An equipment rental firm needs a four-rotor camera drone for inspecting plants, tunnels and power lines where radio fails or isn't allowed. Video and commands must travel over an optical fibre that the drone lays out behind it. The fibre carries no power.

Customers change weekly. Units are dropped, leant on, landed hard and packed in a hurry, and counter staff with hand tools must put them right between hires. The firm keeps its present battery packs, pilot cameras and instrument carriers, so the drone must take them.

The maker builds small unmanned aircraft. It has electronics assembly, machining, sheet-metal and bonding shops, and suppliers for composites, castings, mouldings, extrusions, rubber, finishing and motors.

| Need | Target or limit |
|---|---|
| Volume | 2,000 a year |
| Propellers | 13 inch class |
| Instruments | 4 kg, on four M4 at 30 × 80 mm |
| Fibre | 10 km |
| Packs | 22.2 V, 10 Ah, 64 × 86 × 150 mm, 1.2 kg each; 44.4 V supply |
| Hover without instruments | 0.4 h at 990 W |
| Mass without instruments | goal 6.2 kg, limit 8 kg |
| Size ready to fly | 850 × 850 × 420 mm high |
| Full thrust with 4 kg aboard | 1.7 times the weight |
| Hard landing, smooth floor, 4 kg aboard | 125 N up on any one foot, no lasting bend |
| Ground clearance, standing with 4 kg | 90 mm under all but the legs and feet |
| Pilot's camera | 19 mm wide, M2 side threads; set by hand from level to 25° up |
| Bent landing leg | changed in 10 minutes |
| Surroundings | 0 to 40 °C, dry, dusty |

# The design

## What the numbers ask for

Two packs in series give 44.4 V and 444 Wh. With 4 kg aboard, a craft near 7 kg weighs about 109 N, so each rotor hovers at 27 N. Flight loads the arms with one rotor's full thrust, 55 N. The hard landing is worse: 125 N on a foot that stands further out than the motor.

## Where the fibre lives, and what that does to the layout

| Choice | Taken | Rejected |
|---|---|---|
| Fibre store | fixed coil, paid out from its inside | Reel: at 10 m/s a 100 mm winding turns at 1,900 rpm, must follow every stop, and needs a rotary optical joint |
| Canister | lying under the hub, nozzle aft and 16° down | Upright: barrel 225, cone 63 and nozzle 62 make 350 mm, and there are 293 mm under the frame |
| Arms | fixed | Folding: the open craft already fits the size limit, and hinges add play |
| Arm section | 26 × 8 mm plate | 20 × 1.5 mm tube: stiffer and lighter, but it needs clamps at hub, rail, leg and motor, sixteen in all, that can slip when knocked |
| Plates | aluminium 6061-T6 | Carbon laminate: about 0.5 kg lighter, but it splinters at knocked edges and won't take clinched nuts and studs |

The motors stand 295 mm from the centre, 435 mm apart across and 399 mm lengthwise. That leaves 105 and 69 mm between the 330 mm discs. The canister hangs in the middle with a pack on each side. Its coil's centre lies 37 mm aft of the rotor centre, so paying out all 0.75 kg shifts the balance by about 4 mm (0.75 × 37 / 6.35).

The fibre leaves about 220 mm below the rear discs. It touches only two polished ceramic trumpets of 10 mm radius. Instruments go on the roof and must stay clear of the blades, which come within 130 mm of the hub's centre.

## Arms that take a landing

The foot stands 378 mm from the centre, and about 420 mm once leg and arm have bent. The weakest section is at the outer hub bolt, 76 mm out, where the hole leaves 25.5 mm of width. If the plates take nothing there, the moment is 125 × 0.344 = 43 N m. Over 272 mm³ that is 158 MPa, of about 240. A 6 mm arm would reach 281 MPa. Full thrust lifts the motor by 2 mm.

Each arm's round-nosed wedge seats in a lock plate of its own thickness, between two 3 mm plates, with two M4 bolts. The wedge seats the root, and the bolts, 28 mm apart, hold the arm's direction.

## Legs that bend first

Upright legs would put the feet only 323 × 296 mm apart, poor with 4 kg on the roof. At 28.5° of splay they stand 558 × 511 mm apart. The price is bending: the lever to the socket's mouth is 142 mm, and about 185 once tube and arm have bent, so 125 N × 185 mm = 23 N m.

A 10 × 1 mm tube in 7075-T6 yields at 28 N m. The same tube in 6061-T6 yields at 14, so it fails. Four M3 screws release a whole leg.

## Drive

| Per motor | Torque |
|---|---|
| Hover | 0.39 N m |
| Hover with 4 kg | 0.61 N m |
| Motor, rated | 0.85 N m |
| Full thrust, 8,800 rpm | 1.24 N m |
| Motor, peak | 1.25 N m |

The propeller sits directly on the motor, with no reducer. At 260 rpm/V, full speed takes 34 V plus 2 V lost in the winding, so a low pack still has the voltage for it. The motor's own bearings carry the thrust. Each 60 A controller faces 35 A at most.

Hovering takes 0.39 N m × 518 rad/s × 4 = 810 W at the shafts, and about 990 W from the packs. The ideal for these discs is 640 W, so the propellers must reach 79% of it, which is high for their size.

## Pieces and how they are made

| Pieces | Material | Process and what it asks |
|---|---|---|
| Arms, rails, bottom, lock and clamp plates | 6061-T6 | routed from plate; inside corners take the cutter |
| Top plate, camera cheeks, pack trays | 5052-H32 | laser-cut and bent; it bends without cracking |
| Leg tubes | 7075-T6 | sawn, with parallel mitres |
| Leg sockets, clamps, feet, saddle | PA6-GF30 | moulded; where bolts pass, brass limiters carry the preload |
| Cone, nozzle, end cap, coil ring, fibre cassette | ASA | moulded, drafted |
| Barrel | ASA | sawn from extruded tube |
| Capacitor holder | PA6 | moulded; its slots must spring |
| Pack pads; foam ring | EPDM; foam | die-cut |
| Power board, flight controller | FR4 | etched and reflowed |

At 2,000 craft a year the leg fittings run to 8,000 each, which carries their moulds. Motors, propellers, controllers, fibre coil, optical converter, connectors, fuses and fasteners are bought.

## Leads

The packs join through XT90 plugs and a bridge. Pulling either plug cuts all drives. The packs have no fuse, and a short in the main leads would draw about 2,100 A (50.4 V / 24 mΩ). So the main lead at each craft-side plug has a bolted 125 A fuse 10 mm behind it, just above the 120 A limit. There are two because a short to the bridge would bypass one. The 10 AWG main leads pass through gripping slots at the tail. A sleeved pair of feeds runs out to each arm's controller, and three phase wires go on under the leg clamp to the motor. One lead with an M8 plug serves the canister, so it comes off without opening the body.

## Building and mending

1. Stack bottom plate, lock plate, arms and clamp plate, and bolt them.
2. Solder leads and capacitor to the power board on the bench, and lower them together.
3. Add saddle, rails, trays, motors and controllers.
4. Fit flight controller, camera and roof.
5. Bolt on the bonded legs.
6. Close the canister and tie it under the saddle with four ties.
7. Strap in the packs. Propellers go on last.

To change the fibre, unplug the canister, cut its ties, and take off the end cap and cassette.

## Check against the brief

| Target | Verdict |
|---|---|
| 2,000 a year | the processes suit it; shop hours per craft to be worked out |
| 13 inch propellers | met: 13 × 8 |
| 4 kg on 30 × 80 mm | pattern met; lift to be tested |
| 10 km fibre | met by the bought coil; payout to be tested |
| Packs, 44.4 V | met in size and voltage: 64 × 86 × 150 mm, 2 × 22.2 V; I ask the buyer whether they have XT90 plugs and give 120 A |
| 0.4 h at 990 W | 444 × 0.9 / 990 = 0.40 h, no margin; to be tested. If the propellers draw more, they must be bettered or mass come off |
| Mass | goal missed: 7.1 kg (frame 1.20, motors and propellers 1.33, packs with trays 2.69, canister 1.23, legs 0.21, rest 0.47); limit of 8 met. Carbon plates would still leave 6.6 kg, so I ask the buyer: will 7.1 do? |
| Size | met: 765 × 729 × 374 mm, of 850 × 850 × 420 |
| Thrust 1.7 times weight | 220 / 109 = 2.0; about 1.9 on low packs under the 120 A limit; to be tested |
| 125 N on a foot | by sums no lasting bend: tube 399 MPa of about 480, arm 158 of 240; mouldings to be tested |
| Clearance 90 mm | met: about 101 mm under the cone, about 96 with 4 kg, as legs and arms give |
| Camera, 25° | met: 19 mm between cheeks, M2 screws, level to 30° |
| Leg in 10 minutes | four screws; to be timed |
| Drops, leaning, counter repair | not shown: knocks to be tested, and an arm's change (two hub bolts, one rail bolt, a tie and two plugs) timed |
| 0 to 40 °C, dust | to be tested; motors and canister are open to air |

Weak spots still open:

- With 4 kg aboard, hover lasts only about 13 minutes; is that enough for the buyer?
- Full thrust uses nearly all the motor's peak torque; 1.7 times the weight takes 1.04 N m.
- The legs have no damper; landing tests must show the rebound.
- The lens stands 6 mm ahead of the deck; the clamp plate's nose must grow past it.
- Arms and packs may both sway near 43 Hz, which the rotors pass while running up. The shake must be measured, and idling kept well above 2,600 rpm.

A weak spot I don't accept:

- After a fibre break the flight controller must land the craft alone. It keeps the craft level and lets it sink at 0.5 m/s by its barometer, since a fixed thrust that lets the laden craft sink makes the empty one climb. The craft can drift sideways meanwhile. Once it has stopped sinking for 2 s with thrust at its lowest, the controller stops the rotors, since the pilot can no longer disarm them. This landing is still to be proven. It must be proven before release, over closed-off ground, with 4 kg aboard and without.

design.py (build123d, millimetres) builds the pieces and their assembly, and ends with product, the parts list, where each made piece names the folder of its shop programs. Its other words: bodies: what moves as one, the first standing still; joins: how the copies of a body hold; joints: a tree, each at 0 in the pose drawn; holds_by: the pair that keeps a setting, or hand, or load; stops: copies that meet at the end of a range; cables: drawn only; order: each copy with the way it comes from, and how far; show: about six seconds of the product at work; in_place: wound, tied or threaded where it sits; carries: the load of its use; yearly: how many are made in a year; spec: the ratings, loads, sizes and flows of such a product; drives: what moves each axis; tools: tool points with their payload; balances: it walks, flies, swims or balances. Part 1 of 3:

FILE: design.py
"""Fibre-optic quadcopter of the 13 inch class. +y is forward; the nozzle points aft."""

import math
from functools import cache

from build123d import *


# ---- Standard parts
CLEARANCE = {2: 2.2, 3: 3.4, 4: 4.5}
PITCH = {2: 0.4, 3: 0.5, 4: 0.7, 6: 1, 8: 1}  # M8 is the link connector's fine thread
CAP_HEAD = {2: (3.8, 2, 1.5), 3: (5.5, 3, 2.5), 4: (7, 4, 3)}  # ISO 4762: across, high, key
BUTTON_HEAD = {3: (5.7, 1.65, 2), 4: (7.6, 2.2, 2.5)}  # ISO 7380: across, high, key
LOCK_NUT = {3: (5.5, 2.4, 4), 4: (7, 3.2, 5), 6: (10, 5.2, 7)}  # ISO 10511: flats, hexagon, high
TAPPING_D, TAPPING_PILOT, TAPPING_HOLE = 2.9, 2.3, 3.2
TIE_W, TIE_T = 3.6, 1.1
PROP_WASHER, CAMERA_WASHER = (18, 6.4, 1.6), (5, 2.2, 0.5)  # ISO 7093 M6 and DIN 137 M2: outside, bore, thick
STUD_D, STUD_L, INSERT_D, INSERT_L = 3, 10, 4, 4  # self-clinching stud M3; heat-set insert M3
CLINCH_SHANK, CLINCH_BODY = (5.4, 0.9), (7.9, 2)  # self-clinching nut M4: across, high
LIMITER_D, LIMITER_BORE, LIMITER_L, LIMITER_HEAD, LIMITER_HOLE = 5, 3.2, 5, (7.5, 1), 4.9  # headed compression limiter M3: it takes a bolt's preload through plastic
MAIN_D, FEED_D, PHASE_D, FIBRE_D = 5.4, 3.5, 2.8, 0.9  # 10, 14 and 16 AWG silicone wire; buffered fibre
SIGNAL_D, BALANCE_D, LINK_D, RIBBON_T = 1.6, 1.3, 2.5, 1  # signal, balance and link leads; flat lead between the boards

# ---- Mouldings
DRAFT, FIT_DRAFT, SHUT_DRAFT = 1, 0.6, 4  # degrees: on walls, in seats, and where steel shuts on steel
ROOT_R, LEAD_IN, GATE_ROOM = 1, 0.4, 0.7  # the last is left free over what remains of a gate

ARM_Z, ARM_T, ARM_W = 296, 8, 26
ARM_ANGLE, ARM_REACH = 42.5, 295
ARM_NOSE, ARM_NOSE_R, ARM_SHOULDER, ARM_ROOT_W = 35, 7, 60, 30  # root in the lock plate
ARM_TAPER, PAD_BLEND, BUMPER_BLEND = (88, 104), 30, 4
ARM_BOLTS = (48, 76)
PAD_R, PAD_HOLE, BUMPER_AT, BUMPER_R = 21, 12, 24, 6.5
PLATE_T, TOP_T, CUTTER_R = 3, 2, 2
LOBE_END, TAIL_Y, TAIL_W, NOSE_Y, BODY_W, HUB_R = 90, -110, 62, 126, 50, 46
LOCK_R, LOCK_PLAY, LOCK_HOLE = 42, 0.25, 22
STANDOFF_X, STANDOFF_YS, STANDOFF_AF, STANDOFF_H, STANDOFF_TAP = 20, (-104, -64, 60), 5.5, 30, 10
FRONT_POST, POST_EAR_R = (27, 92), 14  # the front pair of standoffs stands wider, on ears
PAYLOAD_PATTERN = (30, 80)  # four M4 in the top plate, centred between the rotors
STACK = 30.5  # board stack, M3 on 30.5 square
PLATE_CORNER, PLATE_BLEND, ROOF_NOSE_Y, ROOF_NOSE_W, ROOF_FLARE_YS = 5, 6, 117, 64, (66, 84)
LUG_W, LUG_H, LUG_CORNER, LUG_BEND = 9, 8, 3, 2  # above the roof, at both front corners
BELLY_WINDOW, BELLY_WINDOW_Y, DECK_WINDOW, DECK_WINDOW_YS = (28, 48), -74, (22, 36), (-78, 72)
ROOF_WINDOW, ROOF_WINDOW_YS, ROOF_WEB, ROOF_WINDOW_R = (26, 20, 20), (-78, -16, 22, 80), 6, 3.5
BELLY_Z = ARM_Z - PLATE_T
ARM_TOP = ARM_Z + ARM_T
DECK_Z = ARM_TOP + PLATE_T
ROOF_Z = DECK_Z + STANDOFF_H
ARM_TURNS = (180 + ARM_ANGLE, -ARM_ANGLE, ARM_ANGLE, 180 - ARM_ANGLE)  # rear left, rear right, front right, front left

# ---- Motor 4320, a bought unit; heights from the top of the arm
MOTOR_PCD, FOOT_H, LUG_R = 30, 6, 3.9  # four M4 on a 30 circle
NECK_D, STATOR_Z, STATOR_H, STATOR_D, STATOR_BORE, BASE_H = 24, 14, 20, 43, 20, 35
SLOTS, POLES, YOKE_R, TOOTH_W, SHOE_R, SLOT_GAP, END_TURN = 12, 14, 13, 3.4, 20.3, 2, 2.5
BELL_D, BELL_Z, RING_BORE, RING_TOP, RING_EDGE, MAGNET_T, MAGNET_GAP = 50, 11, 46.8, 37, 0.3, 1.5, 2.2
CAP_FLOOR, CAP_RIM, CAP_CROWN, BOSS_D, PROP_Z = 37.5, 40.5, 43, 18, 46
SERRATIONS, SERRATION_DEPTH = 18, 0.4  # the propeller's seat bites into the hub
VENTS, VENT_R, SPOKE_W, VENT_CORNER = 6, (10.5, 20), 4, 2
SHAFT_D, SHAFT_PLAY, SHAFT_TOP, THREAD_L, SHAFT_HEAD, COLLAR_D = 6, 0.06, 70, 14, (8.5, 2.5), 11  # M6 for the propeller's nut

# ---- Propeller 13 x 8, three blades, bought balanced
PROP_PITCH, BLADES, ROOT_ANGLE = 203, 3, 33
HUB_D, HUB_H, HUB_DRAFT = 22, 10, 1
HUB_POCKETS, POCKET_AT, POCKET_D, HUB_ROOF = 9, 7.4, 3.6, 1.8
BLADE_ROWS = (  # radius, chord, thickness, sweep, rise
    (7, 13, 4.6, 0, 0), (16, 15, 4.6, 0, 0), (28, 21, 4.1, 0.5, 0), (42, 29, 3.6, 1.5, 0.5), (58, 34, 3.3, 2, 1.5),
    (76, 36, 3, 2, 2.3), (95, 35, 2.7, 1.5, 2.5), (114, 31, 2.3, 0.5, 2.2), (132, 25, 1.9, -1, 1.8),
    (147, 19, 1.6, -2.5, 1.4), (158, 12.5, 1.3, -4, 1.1), (165, 5, 1.1, -5.5, 1))
BLADE_EDGE, CAMBER = 0.9, 0.04  # blunt edges
ROTOR_SPINS = (1, -1, 1, -1)  # 1: anticlockwise from above
ROTOR_PHASES = (53, 15, 36, 36)

# ---- Legs, along the arm from its underside
LEG_AT, LEG_SPLAY, LEG_L, LEG_D, LEG_WALL = 219, 28.5, 334, 10, 1
SOCKET_FIT = 0.1  # on the diameter where a drafted bore is narrowest, filled with epoxy
FLANGE_X, FLANGE_T, FLANGE_CORNER, FLANGE_DRAFT, LEG_BOLT_XS, LEG_BOLT_Y = (-17, 28), LIMITER_L, 4, 0.2, (-11.5, 20.5), 8
SOCKET_L, SOCKET_ROOT_D, SOCKET_MOUTH_D, SOCKET_BLEND = 36, 18.5, 14.5, 2
CORING_R, CORING_W, CORING_ARC, CORING_DEPTH = 9.4, 2.4, 110, 3.5  # thins the corner between sleeve and flange
CLAMP_X, CLAMP_H, CLAMP_SEAT, CLAMP_CHEEK, CLAMP_PLAY, WIRE_WAY = (-17, 6), 7.5, LIMITER_L, 2, 0.4, (8.8, 3.6)
CLAMP_EDGE, CLAMP_WALL, CLAMP_POCKET_X, CLAMP_CORES, CLAMP_CORE_D = 1.5, 2.2, (-6, 3.8), (6.2, 11.9), 2.2  # cored from below
SKID_L, SKID_W, SKID_T, SKID_FLAT, SKID_RISE, SKID_CROWN = 64, 11, 2.5, 30, 5.5, 1.5  # the crown across sole and back, in degrees, is their draft
TOE_W, TOE_T, ANKLE_L = 7, 2, 30
HEEL_AT, HEEL_R, HEEL_W = 20, 9, 4  # a rounded rib between socket and heel, on which a splaying leg lands
ANKLE_ROWS = ((-1, 23, 13.6), (6, 18.6, 13.9), (13, 16.6, 13.7), (20, 15.6, 13.3), (27, 14.9, 13), (34, 14.5, 12.7))  # level sections round the leg: height, length, width
SPLAY = math.radians(LEG_SPLAY)
LEG_SPAN = (ARM_Z - SKID_T) / math.cos(SPLAY)

# ---- Packs
RAIL_AT, RAIL_W, RAIL_T = 186, 24, 4
RAIL_X, RAIL_Y = RAIL_AT * math.cos(math.radians(ARM_ANGLE)), RAIL_AT * math.sin(math.radians(ARM_ANGLE))
PACK_W, PACK_H, PACK_L, PACK_R = 64, 86, 150, 5
TRAY_T, TRAY_BEND, TRAY_DROP, TRAY_L, TRAY_BOLT_Y, TRAY_CORNER = 1.5, 1.5, 83, 144, 64, 6
PAD_W, PAD_L, PAD_T, PAD_CORNER = 54, 138, 1.5, 5
STRAP_W, STRAP_T, STRAP_Y, BUCKLE = 16, 1.2, 44, (8, 20, 9)
TRAY_Z = ARM_Z - RAIL_T
PACK_TOP = TRAY_Z - TRAY_T - PAD_T
BUNDLE_W = PACK_W + PAD_T + TRAY_T
PLUG_W, PLUG_T, PLUG_L, PLUG_PITCH, PIN_D = 21, 10, 21, 11, 4.5  # XT90
PLUG_RIBS, PLUG_RIB = 4, (0.8, 0.4)  # grip grooves: wide, deep
FUSE, FUSE_LUG, FUSE_TAIL = (10, 13, 60), (8, 9), 10  # thick, wide, long over its lugs; their barrels: across, long; lead left between fuse and plug
BALANCE_PINS, BALANCE_PITCH, BALANCE_SIZE = 7, 2.5, (20, 6, 9)  # JST XH

# ---- Canister, along its axis from the barrel's rear end
CAN_Y, CAN_Z, CAN_TILT = -148, 163, 16
BARREL_D, BARREL_WALL, BARREL_L = 120, 2, 225
SKIRT_D, SKIRT_L, SHELL, SLIP = 125, 14, 2, 0.3
RIM_D, RIM_L, SHOULDER_R = 127, 4, 6
CONE_L, APEX_D, APEX_L = 63, 18, 3
SPIGOT_D, SPIGOT_L, APEX_FLOOR = 12.8, 8, 2.5  # the cone's tip, inside the nozzle
NOZZLE_L, NOZZLE_NECK_D = 62, 12
WING_SPAN, WING_L, WING_T = 32, 14, 2.5
EYELET_D, EYELET_BORE, EYELET_L, TRUMPET_R, TRUMPET_RIM = 8, 4, 6, 10, 2  # G.657.A2 fibre may be bent to R7.5
GLUE_FIT = 0.15  # on the diameter, between a moulding and what is glued into it
LOUVRES, LOUVRE, LOUVRE_PITCH, LOUVRE_Y = 5, (10, 4), 8, 42  # air in and out past the converter
CAN_SCREW_AT, CAN_SCREW_TURNS, CAN_SCREW_SEAT, CAN_BOSS_D = 5, (0, 180), 63, 7
INSERT_BOSS_D, INSERT_HOLE_L, BOSS_FLOOR, BOSS_CORING = 8, 5.5, 1.8, (5, 2.6, 2.8)
KEY_W, KEY_L, KEY_R, KEY_PLAY, NOTCH_L, NOTCH_R = 3.6, 4, 61, 0.4, 5.5, 1.5  # keys under the barrel line up the screws' holes
COIL_Z, COIL_L, COIL_D, COIL_BORE = 40, 150, 115, 87  # 10 km of fibre
COIL_SLEEVE, COIL_LIP, COIL_DISC, PIGTAIL_BOOT = 1.2, 3, 2, (4, 2)
RING_FLANGE, RING_WALL, LINER_WALL, LINER_LIP = 3, 2.4, 2, 0.5
FOAM_T, FOAM_GAP, FOAM_D, FOAM_BORE = 4, 3, 114, 106  # soft polyurethane, 10 kPa at a quarter: 14 N on the coil
CONVERTER, CONVERTER_EARS, CONVERTER_Y, POST_D, POST_H = (50, 30, 12), 58, -25, 6.2, 8
PORT_X, FC_NUT, FC_BOOT, LEAD_PLUG = 15, (9, 12), (5, 20), (9, 4, 4.3)  # the converter's two plugs
CASSETTE_H, CASSETTE_HOLE, TONGUE_W, TONGUE_H = 18, 16, 8, 3  # the hole passes an FC plug
CLIPS, CLIP_W, CLIP_REACH, CLIP_Z, CLIP_T = 6, 7, 4.5, 8, 1.6  # keep the pigtail's slack against the cassette's wall
LINK_AT, LINK_THREAD, LINK_HEX, LINK_NUT, LINK_PLUG = (0, 29), (8, 14), (10, 3), (13, 4), (10, 7, 29)  # M8 connector to IEC 61076-2-104
SADDLE_W, SADDLE_YS, SADDLE_WALL, SADDLE_CORNER = 44, (-105, 40), 2.2, 3.4
EAR_T, EAR_W, SADDLE_BOLT_X, SADDLE_BOLT_YS = LIMITER_L, 10, 26, (-96, 0)
CAN_TIES = (73, 105, 137, 169)
TUNNEL_W, TUNNEL_H, TUNNEL_WALL = 5, 2.5, 2.2  # a closed way for each tie, from side to side of the saddle
BARREL_BORE = BARREL_D - 2 * BARREL_WALL
LINER_R = BARREL_BORE / 2 - SLIP
LINER_BORE_R = LINER_R - LINER_WALL
CASSETTE_FLAT = BARREL_BORE / 2 - GATE_ROOM  # a flat for its gate
SADDLE_FLOOR_R = BARREL_D / 2 + SADDLE_WALL
FOAM_SEAT = COIL_Z + COIL_L + COIL_DISC + FOAM_GAP

# ---- Electrics
BOARD_T, BOARD_W, BOARD_R = 1.6, 42, 3
POWER_YS, FLIGHT_YS = (-54, 38), (-30, 30)
SPACER_D, SPACER_H, PILLAR_H, GROMMET_H, GROMMET_D, GROMMET_HOLE = 6, 4, 8, 6, 6.5, 4.3
PILLAR_STUD, PILLAR_TAP = 11, 6.5
POWER_Z = DECK_Z + SPACER_H
GROMMET_Z = POWER_Z + BOARD_T + PILLAR_H
FLIGHT_Z = GROMMET_Z + (GROMMET_H - BOARD_T) / 2
ESC_ROWS = (  # along the arm, width, underside, top, corner: the wrap reaches in over the clamp plate and its nut, and lies on the arm from there on
    (70, 26, 5.4, 13.6, 2.5), (74, 28.5, 5.3, 13.6, 3), (82, 28.5, 5.2, 13.4, 3), (91, 28, 3.4, 13, 3), (97, 26, 0, 12, 3), (128, 24, 0, 11, 3), (158, 24, 0, 11, 3), (163, 23, 0.4, 9.8, 2))
ARM_TIE_AT, ROOT_TIE_AT = 134, 84
FEED_PLUG, PHASE_PLUG = (15.5, 8, 7.2), (20.5, 8, 6.4)  # XT60 and MR60: wide, thick, pitch
ARM_PLUG_L, ARM_PLUG_NOSE, PHASE_BOW = 6, 11, 8
BRAID_SPAN, BRAID_Z, BRAID_WALL, SIGNAL_Y = (45, 55), 11, 0.5, 9.3  # the sleeve on each pair of feeds, along and above its arm
CAPACITOR_D, CAPACITOR_L, CAPACITOR_Y, HOLDER_D, HOLDER_L, HOLDER_WEB = 18, 35, -109, 23, 14, (26, 2.4)
SLEEVE_D, SLEEVE_BORE, SLEEVE_H = 10, 6.6, 20
BODY_MID = DECK_Z + STANDOFF_H / 2
HOLDER_PLAY, HOLDER_LIP, CAPACITOR_PLAY, GRIP_L, GRIP_H, GRIP_NECK, GRIP_WALL = 0.4, 1.2, 0.3, 7, 10, 4.2, 1.8
CAPACITOR_Z = BODY_MID - HOLDER_PLAY / 2
CAMERA_Y, CAMERA_W, CAMERA_L, LENS_D, LENS_L, TILT_MAX, LOCK_AT = 111, 19, 18, 14, 12, 30, 6  # 19 mm camera, M2 side screws
CHEEK_T, CHEEK_BEND, CHEEK_L, CHEEK_TOP, CHEEK_CORNER, CHEEK_BOLT = 2, 2, 22, 10, 4, (10.5, 6)
CHEEK_FOOT, CHEEK_DROP = (BODY_W - CAMERA_W) / 2, BODY_MID - DECK_Z
SOCKET_PITCH, SOCKET_H, SOCKET_DEEP, PLUG_OUT = 1.25, 4.3, 4.1, 2  # JST GH, side entry
SENSE_MOUTH = ((1, -36), -90)  # place of a socket's mouth on its board, and the way it faces
POWER_MOUTH, CAMERA_MOUTH, LINK_MOUTH = ((1, -29), -90), ((6.5, 29), 90), ((-5.5, 29), 90)
SIGNAL_MOUTHS = (((-20, -24), 180), ((20, -24), 0), ((20, 24), 0), ((-20, 24), 180))
MAIN_PADS = {"plus": (-12, -48), "minus": (12, -48)}
STACK_HOLE, MAIN_HOLE, FEED_HOLE, CAPACITOR_HOLE = 3.2, 4, 2.3, 1.2
CAPACITOR_PADS = {"plus": (-3.75, -50.5), "minus": (3.75, -50.5)}
ESC_PAD_X, ESC_PAD_YS = 17, (23, 31.5)
PEAK_AMPS = 120  # from the packs; the flight board's current limit

BOTTOM = (Align.CENTER, Align.CENTER, Align.MIN)
TOP = (Align.CENTER, Align.CENTER, Align.MAX)


def polar(r, angle):
    return r * math.cos(math.radians(angle)), r * math.sin(math.radians(angle))


def lean(depth, angle=DRAFT):
    """How far a drafted face falls away over its depth."""
    return depth * math.tan(math.radians(angle))


def both_sides(points):
    """The points and their mirror images across x = 0."""
    return [(side * x, y) for x, y in points for side in (-1, 1)]


def half_section(points):
    """The (r, z) outline of a round piece."""
    with BuildSketch(Plane.XZ) as section:
        with BuildLine():
            Polyline(*points, close=True)
        make_face()
    return section.sketch


def corners(sketch, inside):
    """The sharp inside or outside corners of a flat outline."""
    face, found = sketch.face(), []
    for vertex in face.outer_wire().vertices():
        filled = sum(face.is_inside(Vector(vertex) + Vector(*polar(0.2, 10 * k + 3))) for k in range(36))
        if filled > 19 if inside else filled < 17:
            found.append(vertex)
    return found


STACK_HOLES = both_sides([(STACK / 2, -STACK / 2), (STACK / 2, STACK / 2)])
STANDOFF_HOLES = both_sides([*[(STANDOFF_X, y) for y in STANDOFF_YS], FRONT_POST])
SADDLE_HOLES = both_sides([(SADDLE_BOLT_X, y) for y in SADDLE_BOLT_YS])
PAYLOAD_HOLES = both_sides([(PAYLOAD_PATTERN[0] / 2, side * PAYLOAD_PATTERN[1] / 2) for side in (-1, 1)])
CHEEK_HOLES = both_sides([(CAMERA_W / 2 + CHEEK_BOLT[0], CAMERA_Y + side * CHEEK_BOLT[1]) for side in (-1, 1)])
ROOT_HOLES = [polar(r, turn) for turn in ARM_TURNS for r in ARM_BOLTS]
MOTOR_HOLES = [polar(MOTOR_PCD / 2, 45 + 90 * k) for k in range(4)]
LEG_HOLES = [(x, side * LEG_BOLT_Y) for x in LEG_BOLT_XS for side in (-1, 1)]
ARM_SIDES = [tuple(math.copysign(1, v) for v in polar(1, turn)) for turn in ARM_TURNS]
FEED_PADS = [[(sx * ESC_PAD_X, sy * y) for y in ESC_PAD_YS[::int(sx * sy)]] for sx, sy in ARM_SIDES]  # plus, minus: looking out along any arm, plus is on the right, as on its plug
CANISTER = Location(Plane((0, CAN_Y, CAN_Z), x_dir=(-1, 0, 0), z_dir=(0, *polar(1, CAN_TILT))))
SADDLE_CAN = Pos(0, 0, -BELLY_Z) * CANISTER


# ---------------------------------------------------------------- frame plates
@cache
def arm_root(play=0.0):
    """The round-nosed wedge that seats in the lock plate."""
    nose, half, run = ARM_NOSE_R + play, ARM_ROOT_W / 2 + play, ARM_SHOULDER - ARM_NOSE
    flank = math.degrees(math.atan2(half, run) - math.asin(nose / math.hypot(half, run)))
    x, y = polar(nose, 90 + flank)
    with BuildSketch() as root:
        with BuildLine():
            ThreePointArc((ARM_NOSE + x, y), (ARM_NOSE - nose, 0), (ARM_NOSE + x, -y))
            Polyline((ARM_NOSE + x, -y), (ARM_SHOULDER, -half), (ARM_TAPER[0], -half), (ARM_TAPER[0], half), (ARM_SHOULDER, half), (ARM_NOSE + x, y))
        make_face()
    return root.sketch


def make_arm():
    with BuildPart() as arm:
        with BuildSketch() as plan:
            add(arm_root())
            beam = [(ARM_TAPER[0], ARM_ROOT_W / 2), (ARM_TAPER[1], ARM_W / 2), (ARM_REACH, ARM_W / 2)]
            Polygon(*[(x, -y) for x, y in beam], *beam[::-1], align=None)
            with Locations((ARM_REACH, 0)):
                Circle(PAD_R)
                SlotCenterToCenter(2 * BUMPER_AT, 2 * BUMPER_R)
            fillet([v for v in corners(plan, inside=True) if ARM_TAPER[1] < v.X < ARM_REACH], PAD_BLEND)
            fillet([v for v in corners(plan, inside=True) if v.X > ARM_REACH], BUMPER_BLEND)
        extrude(amount=ARM_T)
        with Locations(*[(x, 0) for x in (*ARM_BOLTS, RAIL_AT)], *[(ARM_REACH + x, y) for x, y in MOTOR_HOLES]):
            Hole(CLEARANCE[4] / 2)
        with Locations(*[(LEG_AT + x, y) for x, y in LEG_HOLES]):
            Hole(CLEARANCE[3] / 2)
        with Locations((ARM_REACH, 0)):
            Hole(PAD_HOLE / 2)
    return arm.part


def centre_outline(nose):
    """Four lobes over the arm roots, the tail, and on the clamp plate the nose."""
    with BuildSketch() as plan:
        Circle(HUB_R)
        for turn in ARM_TURNS:
            with Locations(polar(LOBE_END / 2, turn)):
                SlotOverall(LOBE_END, ARM_ROOT_W, rotation=turn)
        RectangleRounded(TAIL_W, -TAIL_Y, PLATE_CORNER, align=(Align.CENTER, Align.MAX))
        if nose:
            RectangleRounded(BODY_W, NOSE_Y, PLATE_CORNER, align=(Align.CENTER, Align.MIN))
            with Locations(*both_sides([(ROOF_NOSE_W / 2 - POST_EAR_R, FRONT_POST[1])])):
                Circle(POST_EAR_R)
        fillet(corners(plan, inside=True), PLATE_BLEND)
    return plan.sketch


def make_bottom_plate():
    with BuildPart() as plate:
        extrude(centre_outline(nose=False), PLATE_T)
        with BuildSketch():  # lightening windows
            Circle(LOCK_HOLE / 2)
            with Locations((0, BELLY_WINDOW_Y)):
                RectangleRounded(*BELLY_WINDOW, PLATE_BLEND)
        extrude(amount=PLATE_T, mode=Mode.SUBTRACT)
        with Locations(*ROOT_HOLES):
            Hole(CLEARANCE[4] / 2)
        with Locations(*STACK_HOLES, *SADDLE_HOLES):
            Hole(CLEARANCE[3] / 2)
    return plate.part


def make_lock_plate():
    """Seats the four arm roots"""
    with BuildPart() as plate:
        with BuildSketch() as plan:
            Circle(LOCK_R)
            for turn in ARM_TURNS:
                add(arm_root(LOCK_PLAY), rotation=turn, mode=Mode.SUBTRACT)
            fillet(corners(plan, inside=False), CUTTER_R)
            Circle(LOCK_HOLE / 2, mode=Mode.SUBTRACT)
        extrude(amount=ARM_T)
        with Locations(*STACK_HOLES, *SADDLE_HOLES[2:]):
            Hole(CLEARANCE[3] / 2)
    return plate.part


def make_clamp_plate():
    with BuildPart() as plate:
        extrude(centre_outline(nose=True), PLATE_T)
        with BuildSketch():  # windows; the link lead rises through the front one
            Circle(LOCK_HOLE / 2)
            with Locations(*[(0, y) for y in DECK_WINDOW_YS]):
                RectangleRounded(*DECK_WINDOW, PLATE_BLEND)
        extrude(amount=PLATE_T, mode=Mode.SUBTRACT)
        with Locations(*ROOT_HOLES):
            Hole(CLINCH_SHANK[0] / 2)
        with Locations(*STACK_HOLES, *SADDLE_HOLES, *CHEEK_HOLES):
            Hole(CLEARANCE[3] / 2)
        with Locations(*STANDOFF_HOLES):
            Hole(STUD_D / 2)
    return plate.part


def roof_plan():
    """The flat of the roof, up to where its lugs bend."""
    body, nose, front = BODY_W / 2, ROOF_NOSE_W / 2, ROOF_NOSE_Y - LUG_BEND - TOP_T
    side = [(body, TAIL_Y), (body, ROOF_FLARE_YS[0]), (nose, ROOF_FLARE_YS[1]), (nose, front)]
    with BuildSketch() as plan:
        Polygon(*side, *[(-x, y) for x, y in side[::-1]], align=None)
        fillet([v for v in plan.vertices() if v.Y < front - 1], PLATE_CORNER)
        with Locations((0, front)):  # relief between the bends
            RectangleRounded(ROOF_NOSE_W - 2 * LUG_W, 3 * TOP_T, TOP_T, mode=Mode.SUBTRACT)
        with BuildSketch(mode=Mode.SUBTRACT) as windows:
            base, left, right = ROOF_WINDOW
            for shift, turn in ((-ROOF_WEB, 180), (0, 0)):
                with Locations(*[(0, y + shift) for y in ROOF_WINDOW_YS]):
                    Triangle(a=base, b=left, c=right, align=(Align.CENTER, Align.MIN), rotation=turn)
            fillet(windows.vertices(), ROOF_WINDOW_R)
        with Locations(*STANDOFF_HOLES):
            Circle(CLEARANCE[3] / 2, mode=Mode.SUBTRACT)
        with Locations(*PAYLOAD_HOLES):
            Circle(CLINCH_SHANK[0] / 2, mode=Mode.SUBTRACT)
    return plan.sketch


def make_top_plate():
    """Two lugs stand proud of its front corners: they take the knock off the camera when the craft lands on its back."""
    outer, top = LUG_BEND + TOP_T, TOP_T + LUG_H
    with BuildPart() as lug:
        with BuildSketch(Plane.YZ):
            with Locations((-outer, outer)):
                Circle(outer)
                Circle(LUG_BEND, mode=Mode.SUBTRACT)
                Rectangle(outer, outer, align=(Align.MIN, Align.MAX), mode=Mode.INTERSECT)
            with Locations((0, outer)):
                Rectangle(TOP_T, top - outer, align=(Align.MAX, Align.MIN))
        extrude(amount=LUG_W / 2, both=True)
        fillet(lug.edges().filter_by(Axis.Y).group_by(Axis.Z)[-1], LUG_CORNER)
    with BuildPart() as plate:
        extrude(roof_plan(), TOP_T)
        with Locations((0, ROOF_NOSE_Y)), GridLocations(ROOF_NOSE_W - LUG_W, 0, 2, 1):
            add(lug.part)
    return plate.part


def make_side_rail():
    with BuildPart() as rail:
        with BuildSketch():
            SlotCenterToCenter(2 * RAIL_Y, RAIL_W, rotation=90)
        extrude(amount=RAIL_T)
        with GridLocations(0, 2 * RAIL_Y, 1, 2):
            Hole(CLEARANCE[4] / 2)
        with GridLocations(0, 2 * TRAY_BOLT_Y, 1, 2):
            Hole(CLEARANCE[3] / 2)
    return rail.part


def cheek_cuts():
    """The camera's pivot hole, and a curved slot that ends its tilt on each side of it, so that one cheek serves left and right."""
    with BuildSketch() as cuts:
        Circle(CLEARANCE[2] / 2)
        for start in (180, -TILT_MAX):
            with BuildLine(mode=Mode.PRIVATE):
                track = CenterArc((0, 0), LOCK_AT, start, TILT_MAX)
            SlotArc(track, CLEARANCE[2])
    return cuts.sketch


def make_camera_cheek():
    """An angle bolted to the deck; origin on the camera's pivot, the foot toward +x"""
    with BuildPart() as cheek:
        with BuildSketch(Plane.XZ) as section:
            Polygon((0, CHEEK_TOP), (0, -CHEEK_DROP), (CHEEK_FOOT, -CHEEK_DROP), (CHEEK_FOOT, CHEEK_T - CHEEK_DROP), (CHEEK_T, CHEEK_T - CHEEK_DROP), (CHEEK_T, CHEEK_TOP), align=None)
            fillet(section.vertices().sort_by_distance((0, -CHEEK_DROP))[0], CHEEK_BEND + CHEEK_T)
            fillet(corners(section, inside=True), CHEEK_BEND)
        extrude(amount=CHEEK_L / 2, both=True)
        fillet(cheek.edges().filter_by(Axis.X).group_by(Axis.Z)[-1] + cheek.edges().filter_by(Axis.Z).group_by(Axis.X)[-1], CHEEK_CORNER)
        with BuildSketch(Plane.YZ):
            add(cheek_cuts())
        extrude(amount=CHEEK_T, mode=Mode.SUBTRACT)
        with Locations((CHEEK_BOLT[0], 0)), GridLocations(0, 2 * CHEEK_BOLT[1], 1, 2):
            Hole(CLEARANCE[3] / 2)
    return cheek.part


def make_standoff():
    with BuildPart() as standoff:
        with BuildSketch():
            RegularPolygon(STANDOFF_AF / 2, 6, major_radius=False)
        extrude(amount=STANDOFF_H)
        Hole(3 / 2)
    return standoff.part


# ---------------------------------------------------------------- motor
def make_motor_base():
    """Four feet under the bearing tube; the bearings are left out"""
    with BuildPart() as base:
        with BuildSketch() as feet:
            Circle(NECK_D / 2 + 1)
            for turn in (45, 135):
                SlotCenterToCenter(MOTOR_PCD, 2 * LUG_R, rotation=turn)
            fillet(corners(feet, inside=True), 3)
        extrude(amount=FOOT_H)
        Cylinder(NECK_D / 2, STATOR_Z, align=BOTTOM)
        Cylinder(STATOR_BORE / 2, BASE_H, align=BOTTOM)
        Hole((SHAFT_D + SHAFT_PLAY) / 2)
        with Locations(*MOTOR_HOLES):
            Cylinder(4 / 2, FOOT_H, align=BOTTOM, mode=Mode.SUBTRACT)
    return base.part


@cache
def make_stator():
    """Stack of 0.2 mm laminations with twelve teeth"""
    with BuildPart() as stator:
        with BuildSketch(Plane.XY.offset(STATOR_Z)):
            Circle(STATOR_D / 2)
            Circle(SHOE_R, mode=Mode.SUBTRACT)
            with PolarLocations(STATOR_D / 2, SLOTS, 180 / SLOTS):
                Rectangle(4, SLOT_GAP, mode=Mode.SUBTRACT)
            with PolarLocations(YOKE_R - 1, SLOTS):
                Rectangle(SHOE_R - YOKE_R + 1.5, TOOTH_W, align=(Align.MIN, Align.CENTER))
            Circle(YOKE_R)
            Circle(STATOR_BORE / 2, mode=Mode.SUBTRACT)
        extrude(amount=STATOR_H)
    return stator.part


def make_winding():
    """Twelve coils and the ring of their connections"""
    with BuildPart() as winding:
        with BuildPart(mode=Mode.PRIVATE) as coil:
            for r, wide in ((YOKE_R + 0.2, 6.4), (SHOE_R - 0.7, 8.6)):
                with BuildSketch(Plane.YZ.offset(r)):
                    with Locations((0, STATOR_Z + STATOR_H / 2)):
                        RectangleRounded(wide, STATOR_H + 2 * END_TURN, END_TURN)
            loft()
            with Locations((0, 0, STATOR_Z)):
                Box(STATOR_D, TOOTH_W, STATOR_H, align=BOTTOM, mode=Mode.SUBTRACT)
        with PolarLocations(0, SLOTS):
            add(coil.part)
        low = STATOR_Z - END_TURN
        revolve(half_section([(YOKE_R + 0.6, low - 0.5), (YOKE_R + 3, low - 0.5), (YOKE_R + 3, low + 1), (YOKE_R + 0.6, low + 1)]), Axis.Z)
    return winding.part


def make_ring(outside, bore, height):
    """Washers and spacers."""
    with BuildPart() as ring:
        Cylinder(outside / 2, height, align=BOTTOM)
        Hole(bore / 2)
    return ring.part


def make_motor_shaft():
    """From the lower end up: retaining head, journal, collar under the cap, propeller stub."""
    r, (head, high), collar, tip = SHAFT_D / 2, SHAFT_HEAD, COLLAR_D / 2, 0.8
    with BuildPart() as shaft:
        revolve(half_section([(0, -high), (head / 2, -high), (head / 2, -SHAFT_PLAY), (r, -SHAFT_PLAY), (r, BASE_H), (collar, BASE_H), (collar, CAP_FLOOR),
                              (r, CAP_FLOOR), (r, SHAFT_TOP - tip), (r - tip, SHAFT_TOP), (0, SHAFT_TOP)]), Axis.Z)
    return shaft.part


def cap_vents():
    with BuildSketch() as vents:
        Circle(VENT_R[1])
        Circle(VENT_R[0], mode=Mode.SUBTRACT)
        with PolarLocations(0, VENTS):
            Rectangle(BELL_D, SPOKE_W, align=(Align.MIN, Align.CENTER), mode=Mode.SUBTRACT)
        fillet(vents.vertices(), VENT_CORNER)
    return vents.sketch


def make_bell_cap():
    bore, lip, rim, boss = SHAFT_D / 2, STATOR_D / 2, BELL_D / 2, BOSS_D / 2
    with BuildPart() as cap:
        revolve(half_section([(bore, CAP_FLOOR), (lip, CAP_FLOOR), (lip, RING_TOP), (rim - RING_EDGE, RING_TOP), (rim, RING_TOP + RING_EDGE), (rim, CAP_RIM - 0.8), (rim - 0.8, CAP_RIM),
                              (boss + 2, CAP_CROWN), (boss, CAP_CROWN + 1), (boss, PROP_Z), (bore, PROP_Z)]), Axis.Z)
        extrude(cap_vents(), PROP_Z, mode=Mode.SUBTRACT)
        with BuildPart(mode=Mode.PRIVATE) as groove:
            with BuildSketch(Plane.YZ.offset(bore + 1)):
                Polygon((0, PROP_Z - SERRATION_DEPTH), (SERRATION_DEPTH, PROP_Z), (-SERRATION_DEPTH, PROP_Z), align=None)
            extrude(amount=BOSS_D / 2, dir=(1, 0, 0))
        with PolarLocations(0, SERRATIONS):
            add(groove.part, mode=Mode.SUBTRACT)
    return cap.part


def make_flux_ring():
    """The bell's steel wall with its fourteen magnets."""
    r, bore, c = BELL_D / 2, RING_BORE / 2, RING_EDGE
    with BuildPart() as ring:
        revolve(half_section([(bore, BELL_Z), (r - c, BELL_Z), (r, BELL_Z + c), (r, RING_TOP), (bore, RING_TOP)]), Axis.Z)
        with BuildSketch(Plane.XY.offset(STATOR_Z)):
            Circle(bore + c)
            Circle(bore - MAGNET_T, mode=Mode.SUBTRACT)
            with PolarLocations(bore, POLES):
                Rectangle(4 * MAGNET_T, MAGNET_GAP, mode=Mode.SUBTRACT)
        extrude(amount=STATOR_H)
    return ring.part


# ---------------------------------------------------------------- propellers
def blade_line(row, spin, u):
    """The point of a blade's mean line at u: 0 at the trailing edge, 1 at the leading edge."""
    r, chord, _, sweep, rise = row
    angle = min(math.degrees(math.atan(PROP_PITCH / (2 * math.pi * r))), ROOT_ANGLE)
    y, z = polar((u - 0.5) * chord, angle)
    return Vector(r, spin * (y + sweep), HUB_H / 2 + rise + z + CAMBER * chord * (4 * u * (1 - u) - 0.5))


def blade_section(row, spin):
    """An aerofoil, thickest a third of the chord behind its leading edge."""
    def skin(u, side):
        swell = 2.6 * u * math.sqrt(1 - u)
        return blade_line(row, spin, u) + Vector(0, 0, side * (BLADE_EDGE + (row[2] - BLADE_EDGE) * swell) / 2)

    stations = (0, 0.2, 0.4, 0.6, 0.8, 0.92, 0.98)
    back, face = ([skin(u, side) for u in stations] for side in (1, -1))
    nose = Edge.make_spline([back[-1], blade_line(row, spin, 1), face[-1]], parameters=[0, 0.5, 1])
    return Face(Wire([Edge.make_spline(back, parameters=stations), nose, Edge.make_spline(face[::-1], parameters=[1 - u for u in stations[::-1]]), Edge.make_line(face[0], back[0])]))


@cache
def propeller(spin):
    with BuildPart() as prop:
        waist = HUB_D / 2 - HUB_H / 2 * math.tan(math.radians(HUB_DRAFT))
        revolve(half_section([(0, 0), (waist, 0), (HUB_D / 2, HUB_H / 2), (waist, HUB_H), (0, HUB_H)]), Axis.Z)
        blade = loft([blade_section(row, spin) for row in BLADE_ROWS], mode=Mode.PRIVATE)
        with PolarLocations(0, BLADES):
            add(blade)
        with PolarLocations(POCKET_AT, HUB_POCKETS):
            Cone(POCKET_D / 2, POCKET_D / 2 - 0.15, HUB_H - HUB_ROOF, align=BOTTOM, mode=Mode.SUBTRACT)
        Hole(SHAFT_D / 2)
    return prop.part


def make_propeller_ccw():
    return propeller(1)


def make_propeller_cw():
    return propeller(-1)


# ---------------------------------------------------------------- legs
LEG_AXIS = Plane((0, 0, 0), x_dir=(math.cos(SPLAY), 0, math.sin(SPLAY)), z_dir=(math.sin(SPLAY), 0, -math.cos(SPLAY)))  # down the leg from the arm
ANKLE_AXIS = Plane((0, 0, SKID_T), x_dir=LEG_AXIS.x_dir, z_dir=-LEG_AXIS.z_dir)  # up the leg from the skid


def leg_sleeve(length, root_d, mouth_d):
    """A taper along z, which runs on below its root to be cut off at a slant."""
    below = root_d / 2
    with BuildPart() as sleeve:
        with Locations((0, 0, -below)):
            Cone(root_d / 2 + (root_d - mouth_d) / 2 * below / length, mouth_d / 2, length + below, align=BOTTOM)
    return sleeve.part


def make_leg_socket():
    """The tube runs right through, and its mitred end stands on the arm. All of it draws along the leg."""
    bore, waist = (LEG_D + SOCKET_FIT) / 2, SOCKET_L / 2
    mouth = bore + lean(waist, FIT_DRAFT)
    with BuildPart() as socket:
        for depth, inset in ((0, 0), (FLANGE_T, FLANGE_DRAFT)):
            with BuildSketch(Plane.XY.offset(-depth)):
                with Locations((sum(FLANGE_X) / 2 + (depth - FLANGE_T) * math.tan(SPLAY), 0)):
                    RectangleRounded(FLANGE_X[1] - FLANGE_X[0] - 2 * inset, ARM_W - 2 * inset, FLANGE_CORNER - inset)
        loft()
        add(split(leg_sleeve(SOCKET_L, SOCKET_ROOT_D, SOCKET_MOUTH_D).moved(LEG_AXIS.location), Plane.XY.offset(-1), Keep.BOTTOM, mode=Mode.PRIVATE))
        fillet(socket.faces().filter_by(Plane.XY).sort_by(Axis.Z)[0].inner_wires()[0].edges(), SOCKET_BLEND)
        with BuildPart(mode=Mode.SUBTRACT) as coring:
            for depth, wide in ((0, CORING_W), (CORING_DEPTH, CORING_W - 2 * FLANGE_DRAFT)):
                with BuildSketch(Plane.XY.offset(-depth)):
                    with BuildLine(mode=Mode.PRIVATE):
                        track = CenterArc((1 + depth * math.tan(SPLAY), 0), CORING_R, -CORING_ARC / 2, CORING_ARC)
                    SlotArc(track, wide)
            loft()
            fillet(coring.faces().sort_by(Axis.Z)[0].edges(), CORING_W / 4)
        seat = half_section([(0, -waist), (bore + lean(SOCKET_L, FIT_DRAFT), -waist), (bore, waist), (mouth, SOCKET_L - LEAD_IN), (mouth + LEAD_IN, SOCKET_L), (0, SOCKET_L)])
        add(revolve(seat, Axis.Z, mode=Mode.PRIVATE).moved(LEG_AXIS.location), mode=Mode.SUBTRACT)  # drafted from both ends
        with Locations(*LEG_HOLES):
            Hole(LIMITER_HOLE / 2, FLANGE_T)
        with BuildPart(mode=Mode.PRIVATE) as relief:  # flats at each hole's sides let it draw along the leg as well
            with BuildSketch(Plane.XZ):
                for side in (-1, 1):
                    with Locations((0, -FLANGE_T / 2)):
                        Polygon((0, 0), (0, side * FLANGE_T / 2), (-side * lean(FLANGE_T / 2, LEG_SPLAY + SHUT_DRAFT), side * FLANGE_T / 2), align=None)
            extrude(amount=LIMITER_HOLE / 2, both=True)
        with Locations(*LEG_HOLES):
            add(relief.part, mode=Mode.SUBTRACT)
    return socket.part


def clamp_arch():
    """The room for the arm and the three phase wires under a leg clamp, seen along the arm."""
    gap, (way, high) = (ARM_W + CLAMP_PLAY) / 2, WIRE_WAY
    side = [(gap + lean(ARM_T, SHUT_DRAFT), -ARM_T), (gap, 0), (way / 2 + lean(high, SHUT_DRAFT), 0), (way / 2, high)]
    with BuildSketch(Plane.YZ) as arch:
        Polygon(*side, *[(-y, z) for y, z in side[::-1]], align=None)
        fillet(arch.vertices().group_by(Axis.Y)[-1], ROOT_R)
    return arch.sketch


def make_leg_clamp():
    """Sits astride the arm, spreads the leg's bolts, and is laid over the three phase wires."""
    length, gap = CLAMP_X[1] - CLAMP_X[0], ARM_W + CLAMP_PLAY
    with BuildPart() as clamp:
        with BuildSketch(Plane.XY.offset(-ARM_T)):
            with Locations((sum(CLAMP_X) / 2, 0)):
                Rectangle(length + 2 * lean(ARM_T), gap + 2 * (CLAMP_CHEEK + lean(ARM_T)))
        extrude(amount=ARM_T + CLAMP_H, taper=DRAFT)
        fillet(clamp.faces().sort_by(Axis.Z)[-1].edges(), CLAMP_EDGE)
        extrude(clamp_arch(), ARM_W, both=True, mode=Mode.SUBTRACT)
        with BuildPart(mode=Mode.SUBTRACT) as pocket:
            with BuildSketch():
                with Locations((sum(CLAMP_POCKET_X) / 2, 0)):
                    RectangleRounded(CLAMP_POCKET_X[1] - CLAMP_POCKET_X[0], ARM_W - 1, 2 * ROOT_R)
            extrude(amount=CLAMP_H - CLAMP_WALL, taper=DRAFT)
            fillet(pocket.faces().sort_by(Axis.Z)[-1].edges(), ROOT_R)
        with BuildSketch():
            with Locations(*[(LEG_BOLT_XS[0], side * CLAMP_CORES[1]) for side in (-1, 1)]), GridLocations(CLAMP_CORES[0], 0, 2, 1):
                Circle(CLAMP_CORE_D / 2)
        extrude(amount=CLAMP_SEAT - 1, taper=DRAFT, mode=Mode.SUBTRACT)
        hole, recess = LIMITER_HOLE / 2, LIMITER_HEAD[0] / 2 + SLIP
        with BuildPart(mode=Mode.PRIVATE) as seat:
            revolve(half_section([(0, 0), (hole, 0), (hole, CLAMP_SEAT - LEAD_IN), (hole + LEAD_IN, CLAMP_SEAT), (recess, CLAMP_SEAT), (recess + lean(CLAMP_H - CLAMP_SEAT), CLAMP_H), (0, CLAMP_H)]), Axis.Z)
        with Locations(*LEG_HOLES[:2]):
            add(seat.part, mode=Mode.SUBTRACT)
    return clamp.part


def make_leg_tube():
    """Both ends are mitred level, which seats and clocks it in socket and foot."""
    level = (-math.sin(SPLAY), 0, math.cos(SPLAY))
    with BuildPart() as tube:
        with Locations((0, 0, LEG_L / 2)):
            Cylinder(LEG_D / 2, LEG_L + 2 * LEG_D)
        Hole(LEG_D / 2 - LEG_WALL)
        split(bisect_by=Plane((0, 0, 0), z_dir=level), keep=Keep.TOP)
        split(bisect_by=Plane((0, 0, LEG_L), z_dir=level), keep=Keep.BOTTOM)
    return tube.part


def make_foot():
    """A slim blade that narrows and thins to its turned-up toes, under a socket that flares into it."""
    flat, tip, bore = SKID_FLAT / 2, SKID_L / 2, (LEG_D + SOCKET_FIT) / 2
    mouth = bore + lean(ANKLE_L + LEG_D / 2, FIT_DRAFT)
    with BuildPart() as foot:
        for z, length, width in ANKLE_ROWS:
            with BuildSketch(Plane.XY.offset(z)):
                with Locations(((SKID_T - z) * math.tan(SPLAY), 0)):
                    Ellipse(length / 2, width / 2)
        loft()
        split(bisect_by=ANKLE_AXIS.offset(ANKLE_L), keep=Keep.BOTTOM)
        for side in (-1, 1):
            split(bisect_by=Plane.XY.rotated((side * SKID_CROWN, 0, 0)))
        with BuildPart():
            with BuildSketch(Plane.XZ):
                with BuildLine():
                    for low, high in ((0, SKID_RISE), (SKID_T, SKID_RISE + TOE_T)):
                        Line((-flat, low), (flat, low))
                        for side in (-1, 1):
                            TangentArc((side * flat, low), (side * (tip + 1), high), tangent=(side, 0))
                    for side in (-1, 1):
                        Line((side * (tip + 1), SKID_RISE), (side * (tip + 1), SKID_RISE + TOE_T))
                make_face()
            extrude(amount=SKID_W, both=True, taper=SKID_CROWN)
            with BuildSketch(Plane.XY.offset(-1)):
                toe = tip - TOE_W / 2
                with BuildLine():
                    for side in (-1, 1):
                        ThreePointArc((-toe, side * TOE_W / 2), (0, side * SKID_W / 2), (toe, side * TOE_W / 2))
                        ThreePointArc((side * toe, -TOE_W / 2), (side * tip, 0), (side * toe, TOE_W / 2))
                make_face()
            extrude(amount=ANKLE_L, mode=Mode.INTERSECT)
        with BuildSketch(Plane.XZ):
            with Locations((-HEEL_AT, SKID_T + HEEL_R)):
                Rectangle(HEEL_AT, HEEL_R + SKID_T / 2, align=(Align.MIN, Align.MAX))
                Circle(HEEL_R, mode=Mode.SUBTRACT)
        extrude(amount=HEEL_W / 2, both=True, taper=SKID_CROWN)
        with BuildPart(mode=Mode.SUBTRACT):  # the tube's seat has a level floor
            seat = half_section([(0, -LEG_D / 2), (bore, -LEG_D / 2), (mouth, ANKLE_L), (0, ANKLE_L)])
            add(revolve(seat, Axis.Z, mode=Mode.PRIVATE).moved(ANKLE_AXIS.location))
            split(bisect_by=Plane.XY.offset(ARM_Z - LEG_L * math.cos(SPLAY)))
    return foot.part


# ---------------------------------------------------------------- packs
def make_pack_tray():
    """Origin under the rail's middle; the wall hangs on -x, between pack and canister."""
    half, outer = BUNDLE_W / 2, TRAY_BEND + TRAY_T
    with BuildPart() as tray:
        with BuildSketch(Plane.XZ) as section:
            Polygon((half, 0), (-half, 0), (-half, -TRAY_DROP), (TRAY_T - half, -TRAY_DROP), (TRAY_T - half, -TRAY_T), (half, -TRAY_T), align=None)
            fillet(section.vertices().sort_by_distance((-half, 0))[0], outer)
            fillet(corners(section, inside=True), TRAY_BEND)
        extrude(amount=TRAY_L / 2, both=True)
        fillet(tray.edges().filter_by(Axis.X).group_by(Axis.Z)[0] + tray.edges().filter_by(Axis.Z).group_by(Axis.X)[-1], TRAY_CORNER)
        with GridLocations(0, 2 * TRAY_BOLT_Y, 1, 2):  # flush studs, which the pad covers
            Hole(STUD_D / 2)
    return tray.part


def make_pack_pad():
    with BuildPart() as pad:
        with BuildSketch():
            RectangleRounded(PAD_W, PAD_L, PAD_CORNER)
        extrude(amount=PAD_T)
    return pad.part


def make_battery_pack():
    with BuildPart() as pack:
        Box(PACK_W, PACK_L, PACK_H, align=TOP)
        fillet(pack.edges(), PACK_R)
    return pack.part


def make_strap():
    """Round rail, tray and pack, with its buckle on -x; origin as the tray's."""
    half, low = BUNDLE_W / 2, PACK_TOP - PACK_H - TRAY_Z
    with BuildPart() as strap:
        with BuildSketch(Plane.XZ) as loop:
            Polygon((-half, low), (half, low), (half, 0), (RAIL_W / 2, RAIL_T), (-RAIL_W / 2, RAIL_T), (-half, 0), align=None)
            fillet(loop.vertices().group_by(Axis.Y)[0], PACK_R - 1)
            bundle = loop.face()
            offset(amount=STRAP_T)
            add(bundle, mode=Mode.SUBTRACT)
        extrude(amount=STRAP_W / 2, both=True)
        with BuildSketch(Plane.XZ):
            with Locations((-half - STRAP_T / 2, low / 2)):
                RectangleRounded(*BUCKLE[::2], 2, align=(Align.MAX, Align.CENTER))
        extrude(amount=BUCKLE[1] / 2, both=True)
    return strap.part


def plug_outline(inset, wide=PLUG_W, thick=PLUG_T):
    """The keyed section of a power plug: square at plus, bevelled at minus."""
    with BuildSketch() as outline:
        Rectangle(wide - 2 * inset, thick - 2 * inset)
        chamfer(outline.vertices().group_by(Axis.X)[-1], 0.26 * thick - inset / 2)
        fillet(outline.vertices().group_by(Axis.X)[0], thick / 10)
    return outline.sketch


def plug_grip():
    """The grooves across both flat sides of an XT90."""
    with BuildPart() as grooves:
        with Locations(*[(-1, side * PLUG_T / 2, 2 * (k + 1)) for side in (-1, 1) for k in range(PLUG_RIBS)]):
            Box(PLUG_PITCH + 2, 2 * PLUG_RIB[1], PLUG_RIB[0])
    return grooves.part


def make_pack_plug():
    """XT90 socket: leads at z = 0, mouth toward +z."""
    with BuildPart() as plug:
        extrude(plug_outline(0), PLUG_L - 6)
        extrude(plug_outline(1.1), PLUG_L + 4)
        with Locations((0, 0, PLUG_L + 4)), GridLocations(PLUG_PITCH, 0, 2, 1):
            Hole(PIN_D / 2, 10)
        add(plug_grip(), mode=Mode.SUBTRACT)
    return plug.part


def make_craft_plug():
    """XT90 plug: two pins inside a shroud."""
    with BuildPart() as plug:
        extrude(plug_outline(0), PLUG_L)
        extrude(plug_outline(1).moved(Location((0, 0, PLUG_L))), -10, mode=Mode.SUBTRACT)
        with GridLocations(PLUG_PITCH, 0, 2, 1):
            Cylinder(PIN_D / 2, PLUG_L - 1, align=BOTTOM)
        add(plug_grip(), mode=Mode.SUBTRACT)
    return plug.part


def make_main_fuse():
    """Strip fuse bolted between two lugs, in a shrink sleeve; the plug's lead at z = 0, the craft's at the other end"""
    thick, wide, length = FUSE
    across, barrel = FUSE_LUG
    with BuildPart() as fuse:
        Cylinder(across / 2, length, align=TOP)
        with BuildSketch(Plane.XY.offset(-barrel)):
            RectangleRounded(thick, wide, 3)
        extrude(amount=2 * barrel - length)
    return fuse.part


def make_arm_plug(size):
    """XT60 or MR60: leads at z = 0, the nose in the controller's socket; contacts left out"""
    with BuildPart() as plug:
        extrude(plug_outline(0, *size[:2]), ARM_PLUG_L)
        extrude(plug_outline(0.8, *size[:2]), ARM_PLUG_L + ARM_PLUG_NOSE)
    return plug.part

def make_balance_plug():
    with BuildPart() as plug:
        Box(*BALANCE_SIZE, align=BOTTOM)
        with Locations((0, 0, BALANCE_SIZE[2])), GridLocations(BALANCE_PITCH, 0, BALANCE_PINS, 1):
            Box(1, 1, 4, align=TOP, mode=Mode.SUBTRACT)
        with Locations((0, BALANCE_SIZE[1] / 2, 1)), GridLocations(13, 0, 2, 1):
            Box(1, 1.4, BALANCE_SIZE[2] - 2, align=BOTTOM)
    return plug.part


# ---------------------------------------------------------------- canister
def radial(z, r):
    """The places of the screws on both sides of the canister, z pointing outward."""
    return [Plane((*polar(r, turn), z), x_dir=(0, 0, 1), z_dir=(*polar(1, turn), 0)).location for turn in CAN_SCREW_TURNS]


def make_barrel():
    with BuildPart() as barrel:
        Cylinder(BARREL_D / 2, BARREL_L, align=BOTTOM)
        Hole(BARREL_BORE / 2)
        with Locations(*radial(CAN_SCREW_AT, CAN_SCREW_SEAT), *radial(BARREL_L - CAN_SCREW_AT, CAN_SCREW_SEAT)):
            Hole(CLEARANCE[3] / 2, 10)
        with BuildSketch(Plane.XZ):  # notches for the keys
            with Locations((0, 0), (0, BARREL_L)):
                RectangleRounded(KEY_W + KEY_PLAY, 2 * NOTCH_L, NOTCH_R)
        extrude(amount=BARREL_D, mode=Mode.SUBTRACT)
    return barrel.part


def make_cone():
    """A funnel with a raised rim on its skirt. Its inner shoulder stops on the coil ring's flange; its tip holds an eyelet and enters the nozzle."""
    skirt, slip, bore, rim, apex = SKIRT_D / 2, BARREL_D / 2 + SLIP, BARREL_BORE / 2, RIM_D / 2, APEX_D / 2
    land, step, floor, tip = RING_FLANGE - BARREL_WALL, SKIRT_L - RIM_L, APEX_FLOOR - CONE_L, -CONE_L - SPIGOT_L
    mouth, seat, spigot = slip + lean(SKIRT_L, FIT_DRAFT), (EYELET_D + GLUE_FIT) / 2, SPIGOT_D / 2 - lean(SPIGOT_L, FIT_DRAFT)
    shoulder, root = (skirt - lean(step + land + 1.5), -land - 1.5), (slip, SLIP - land)
    with BuildPart() as cone:
        with BuildSketch(Plane.XZ) as section:
            with BuildLine():
                Polyline((skirt, step), (rim - lean(RIM_L), step), (rim, SKIRT_L), (mouth + 0.6, SKIRT_L), (mouth, SKIRT_L - 0.6), root, (bore, -RING_FLANGE), (bore - 0.2, -RING_FLANGE - 1.7),
                         (NOZZLE_NECK_D / 2 + SLIP, floor + 0.5), (NOZZLE_NECK_D / 2 + SLIP / 2, floor), (seat + LEAD_IN, floor), (seat + lean(floor - tip, FIT_DRAFT), floor - LEAD_IN), (seat, tip),
                         (spigot - LEAD_IN, tip), (spigot, tip + LEAD_IN), (SPIGOT_D / 2, -CONE_L), (apex, -CONE_L), (apex + lean(APEX_L), APEX_L - CONE_L), shoulder, close=True)
            make_face()
            fillet(section.vertices().sort_by_distance(shoulder)[0], SHOULDER_R)
            fillet(section.vertices().sort_by_distance(root)[0], ROOT_R)
        revolve(axis=Axis.Z)
        with Locations(*radial(CAN_SCREW_AT, CAN_SCREW_SEAT)):
            Cylinder(CAN_BOSS_D / 2, SHELL, align=TOP)
            Hole(CLEARANCE[3] / 2, 4)
        with BuildSketch(Plane.XY.offset(step)):  # a keyway under the skirt, in a pad as high as the rim
            with Locations((0, SLIP - rim)):
                RectangleRounded(KEY_W + 2 * SHELL + 1, rim - slip - 2 * SLIP, ROOT_R, align=(Align.CENTER, Align.MIN))
        extrude(amount=-step - RING_FLANGE, taper=DRAFT)
        with BuildSketch(Plane.XY.offset(-land - SLIP)):
            with Locations((0, -KEY_R - GATE_ROOM)):
                Rectangle(KEY_W + KEY_PLAY, KEY_R + GATE_ROOM - bore - SLIP, align=(Align.CENTER, Align.MIN))
        extrude(amount=SKIRT_L + RING_FLANGE, taper=-FIT_DRAFT, mode=Mode.SUBTRACT)
    return cone.part


def make_nozzle():
    """Origin on the cone's apex, whose tip it takes. Its bore tapers like its outside, and the fibre touches only the eyelet at its end."""
    socket, seat, deep = (SPIGOT_D + GLUE_FIT) / 2, (EYELET_D + GLUE_FIT) / 2, EYELET_L + 1
    with BuildPart() as nozzle:
        with BuildSketch(Plane.XZ):
            Polygon((0, -WING_L - 4), (WING_SPAN / 2 - lean(3), -3), (WING_SPAN / 2, 0), (-WING_SPAN / 2, 0), (lean(3) - WING_SPAN / 2, -3), align=None)
        extrude(amount=WING_T / 2, both=True)
        with BuildSketch():
            Rectangle(2 * WING_SPAN, WING_T)
        extrude(amount=-2 * WING_L, taper=DRAFT, mode=Mode.INTERSECT)
        revolve(half_section([(0, 0), (APEX_D / 2, 0), (NOZZLE_NECK_D / 2, -NOZZLE_L), (0, -NOZZLE_L)]), Axis.Z)
        revolve(half_section([(0, 0), (socket + LEAD_IN, 0), (socket, -LEAD_IN), (socket - lean(SPIGOT_L, FIT_DRAFT), -SPIGOT_L - LEAD_IN), (seat, deep - NOZZLE_L),  # the fibre's way
                              (seat + lean(deep, FIT_DRAFT), LEAD_IN - NOZZLE_L), (seat + LEAD_IN, -NOZZLE_L), (0, -NOZZLE_L)]), Axis.Z, mode=Mode.SUBTRACT)
    return nozzle.part


def make_eyelet():
    """A polished trumpet: one radius from its bore to its face. Origin on its shoulder, mouth toward +z."""
    bore, neck, shank = EYELET_BORE / 2, NOZZLE_NECK_D / 2, EYELET_D / 2
    rim = bore + TRUMPET_R
    with BuildPart() as eyelet:
        with BuildSketch(Plane.XZ):
            with BuildLine():
                Polyline((rim, TRUMPET_R), (rim, TRUMPET_R - TRUMPET_RIM), (neck, TRUMPET_R - TRUMPET_RIM - 4), (neck, 0), (shank, 0),
                         (shank, 0.4 - EYELET_L), (shank - 0.4, -EYELET_L), (bore + 1, -EYELET_L))
                TangentArc((bore + 1, -EYELET_L), (bore, 1 - EYELET_L), tangent=(-1, 0))
                Line((bore, 1 - EYELET_L), (bore, 0))
                TangentArc((bore, 0), (rim, TRUMPET_R), tangent=(0, 1))
            make_face()
        revolve(axis=Axis.Z)
    return eyelet.part


def barrel_key(reach, root):
    """The lug under a sleeve, out to the radius reach, from z = root; z runs into the barrel."""
    with BuildPart() as key:
        with BuildSketch(Plane.XY.offset(root)):
            with Locations((0, -reach)):
                Rectangle(KEY_W, reach - LINER_R + 1, align=(Align.CENTER, Align.MIN))
        extrude(amount=KEY_L - root, taper=DRAFT)
        chamfer(key.faces().sort_by(Axis.Z)[-1].edges().filter_by(Axis.Y), 2 * LEAD_IN)
    return key.part


def make_coil_ring():
    """Stops on the barrel's end and bears the coil's sleeve. Its bore and its two blind, rounded bosses lie outside the fibre's way from every turn"""
    outer, waist, top, land = BARREL_D / 2, LINER_R - RING_WALL, COIL_Z - COIL_LIP, RING_FLANGE - BARREL_WALL
    lips = [(waist + lean(top - CAN_SCREW_AT, FIT_DRAFT), top), (waist + lean(CAN_SCREW_AT + RING_FLANGE), -RING_FLANGE)]
    rim = LINER_R - lean(top, FIT_DRAFT)
    with BuildPart() as boss:
        Cylinder(INSERT_BOSS_D / 2, INSERT_HOLE_L + BOSS_FLOOR - 1, align=TOP)
        fillet(boss.edges().sort_by(Axis.Z)[0], INSERT_BOSS_D / 3)
    with BuildPart() as ring:
        with BuildSketch(Plane.XZ) as section:
            with BuildLine():
                Polyline((waist, CAN_SCREW_AT), lips[0], (rim - SLIP, top), (rim, top - SLIP), (LINER_R, 0), (outer - lean(land), 0), (outer, -land), (BARREL_BORE / 2, -RING_FLANGE), lips[1], close=True)
            make_face()
            fillet([section.vertices().sort_by_distance(lip)[0] for lip in lips], LINER_LIP)
        revolve(axis=Axis.Z)
        add(barrel_key(KEY_R, -land))
        with Locations(*radial(CAN_SCREW_AT, LINER_R - 1)):
            add(boss.part)
        with Locations(*radial(CAN_SCREW_AT, LINER_R)):
            Hole(INSERT_D / 2, INSERT_HOLE_L)
    return ring.part


def clip_window():
    """The room under a clip on +x, open through the cassette's floor."""
    with BuildPart() as window:
        for depth in (0, CLIP_Z):
            flare, wall = lean(depth, SHUT_DRAFT), LINER_BORE_R - lean(CASSETTE_H - CLIP_Z) + lean(depth, FIT_DRAFT)
            with BuildSketch(Plane.XY.offset(CLIP_Z - depth)):
                with Locations((wall, 0)):
                    Rectangle(wall - LINER_BORE_R + CLIP_REACH + flare, CLIP_W + 2 * flare, align=(Align.MAX, Align.CENTER))
        loft()
    return window.part
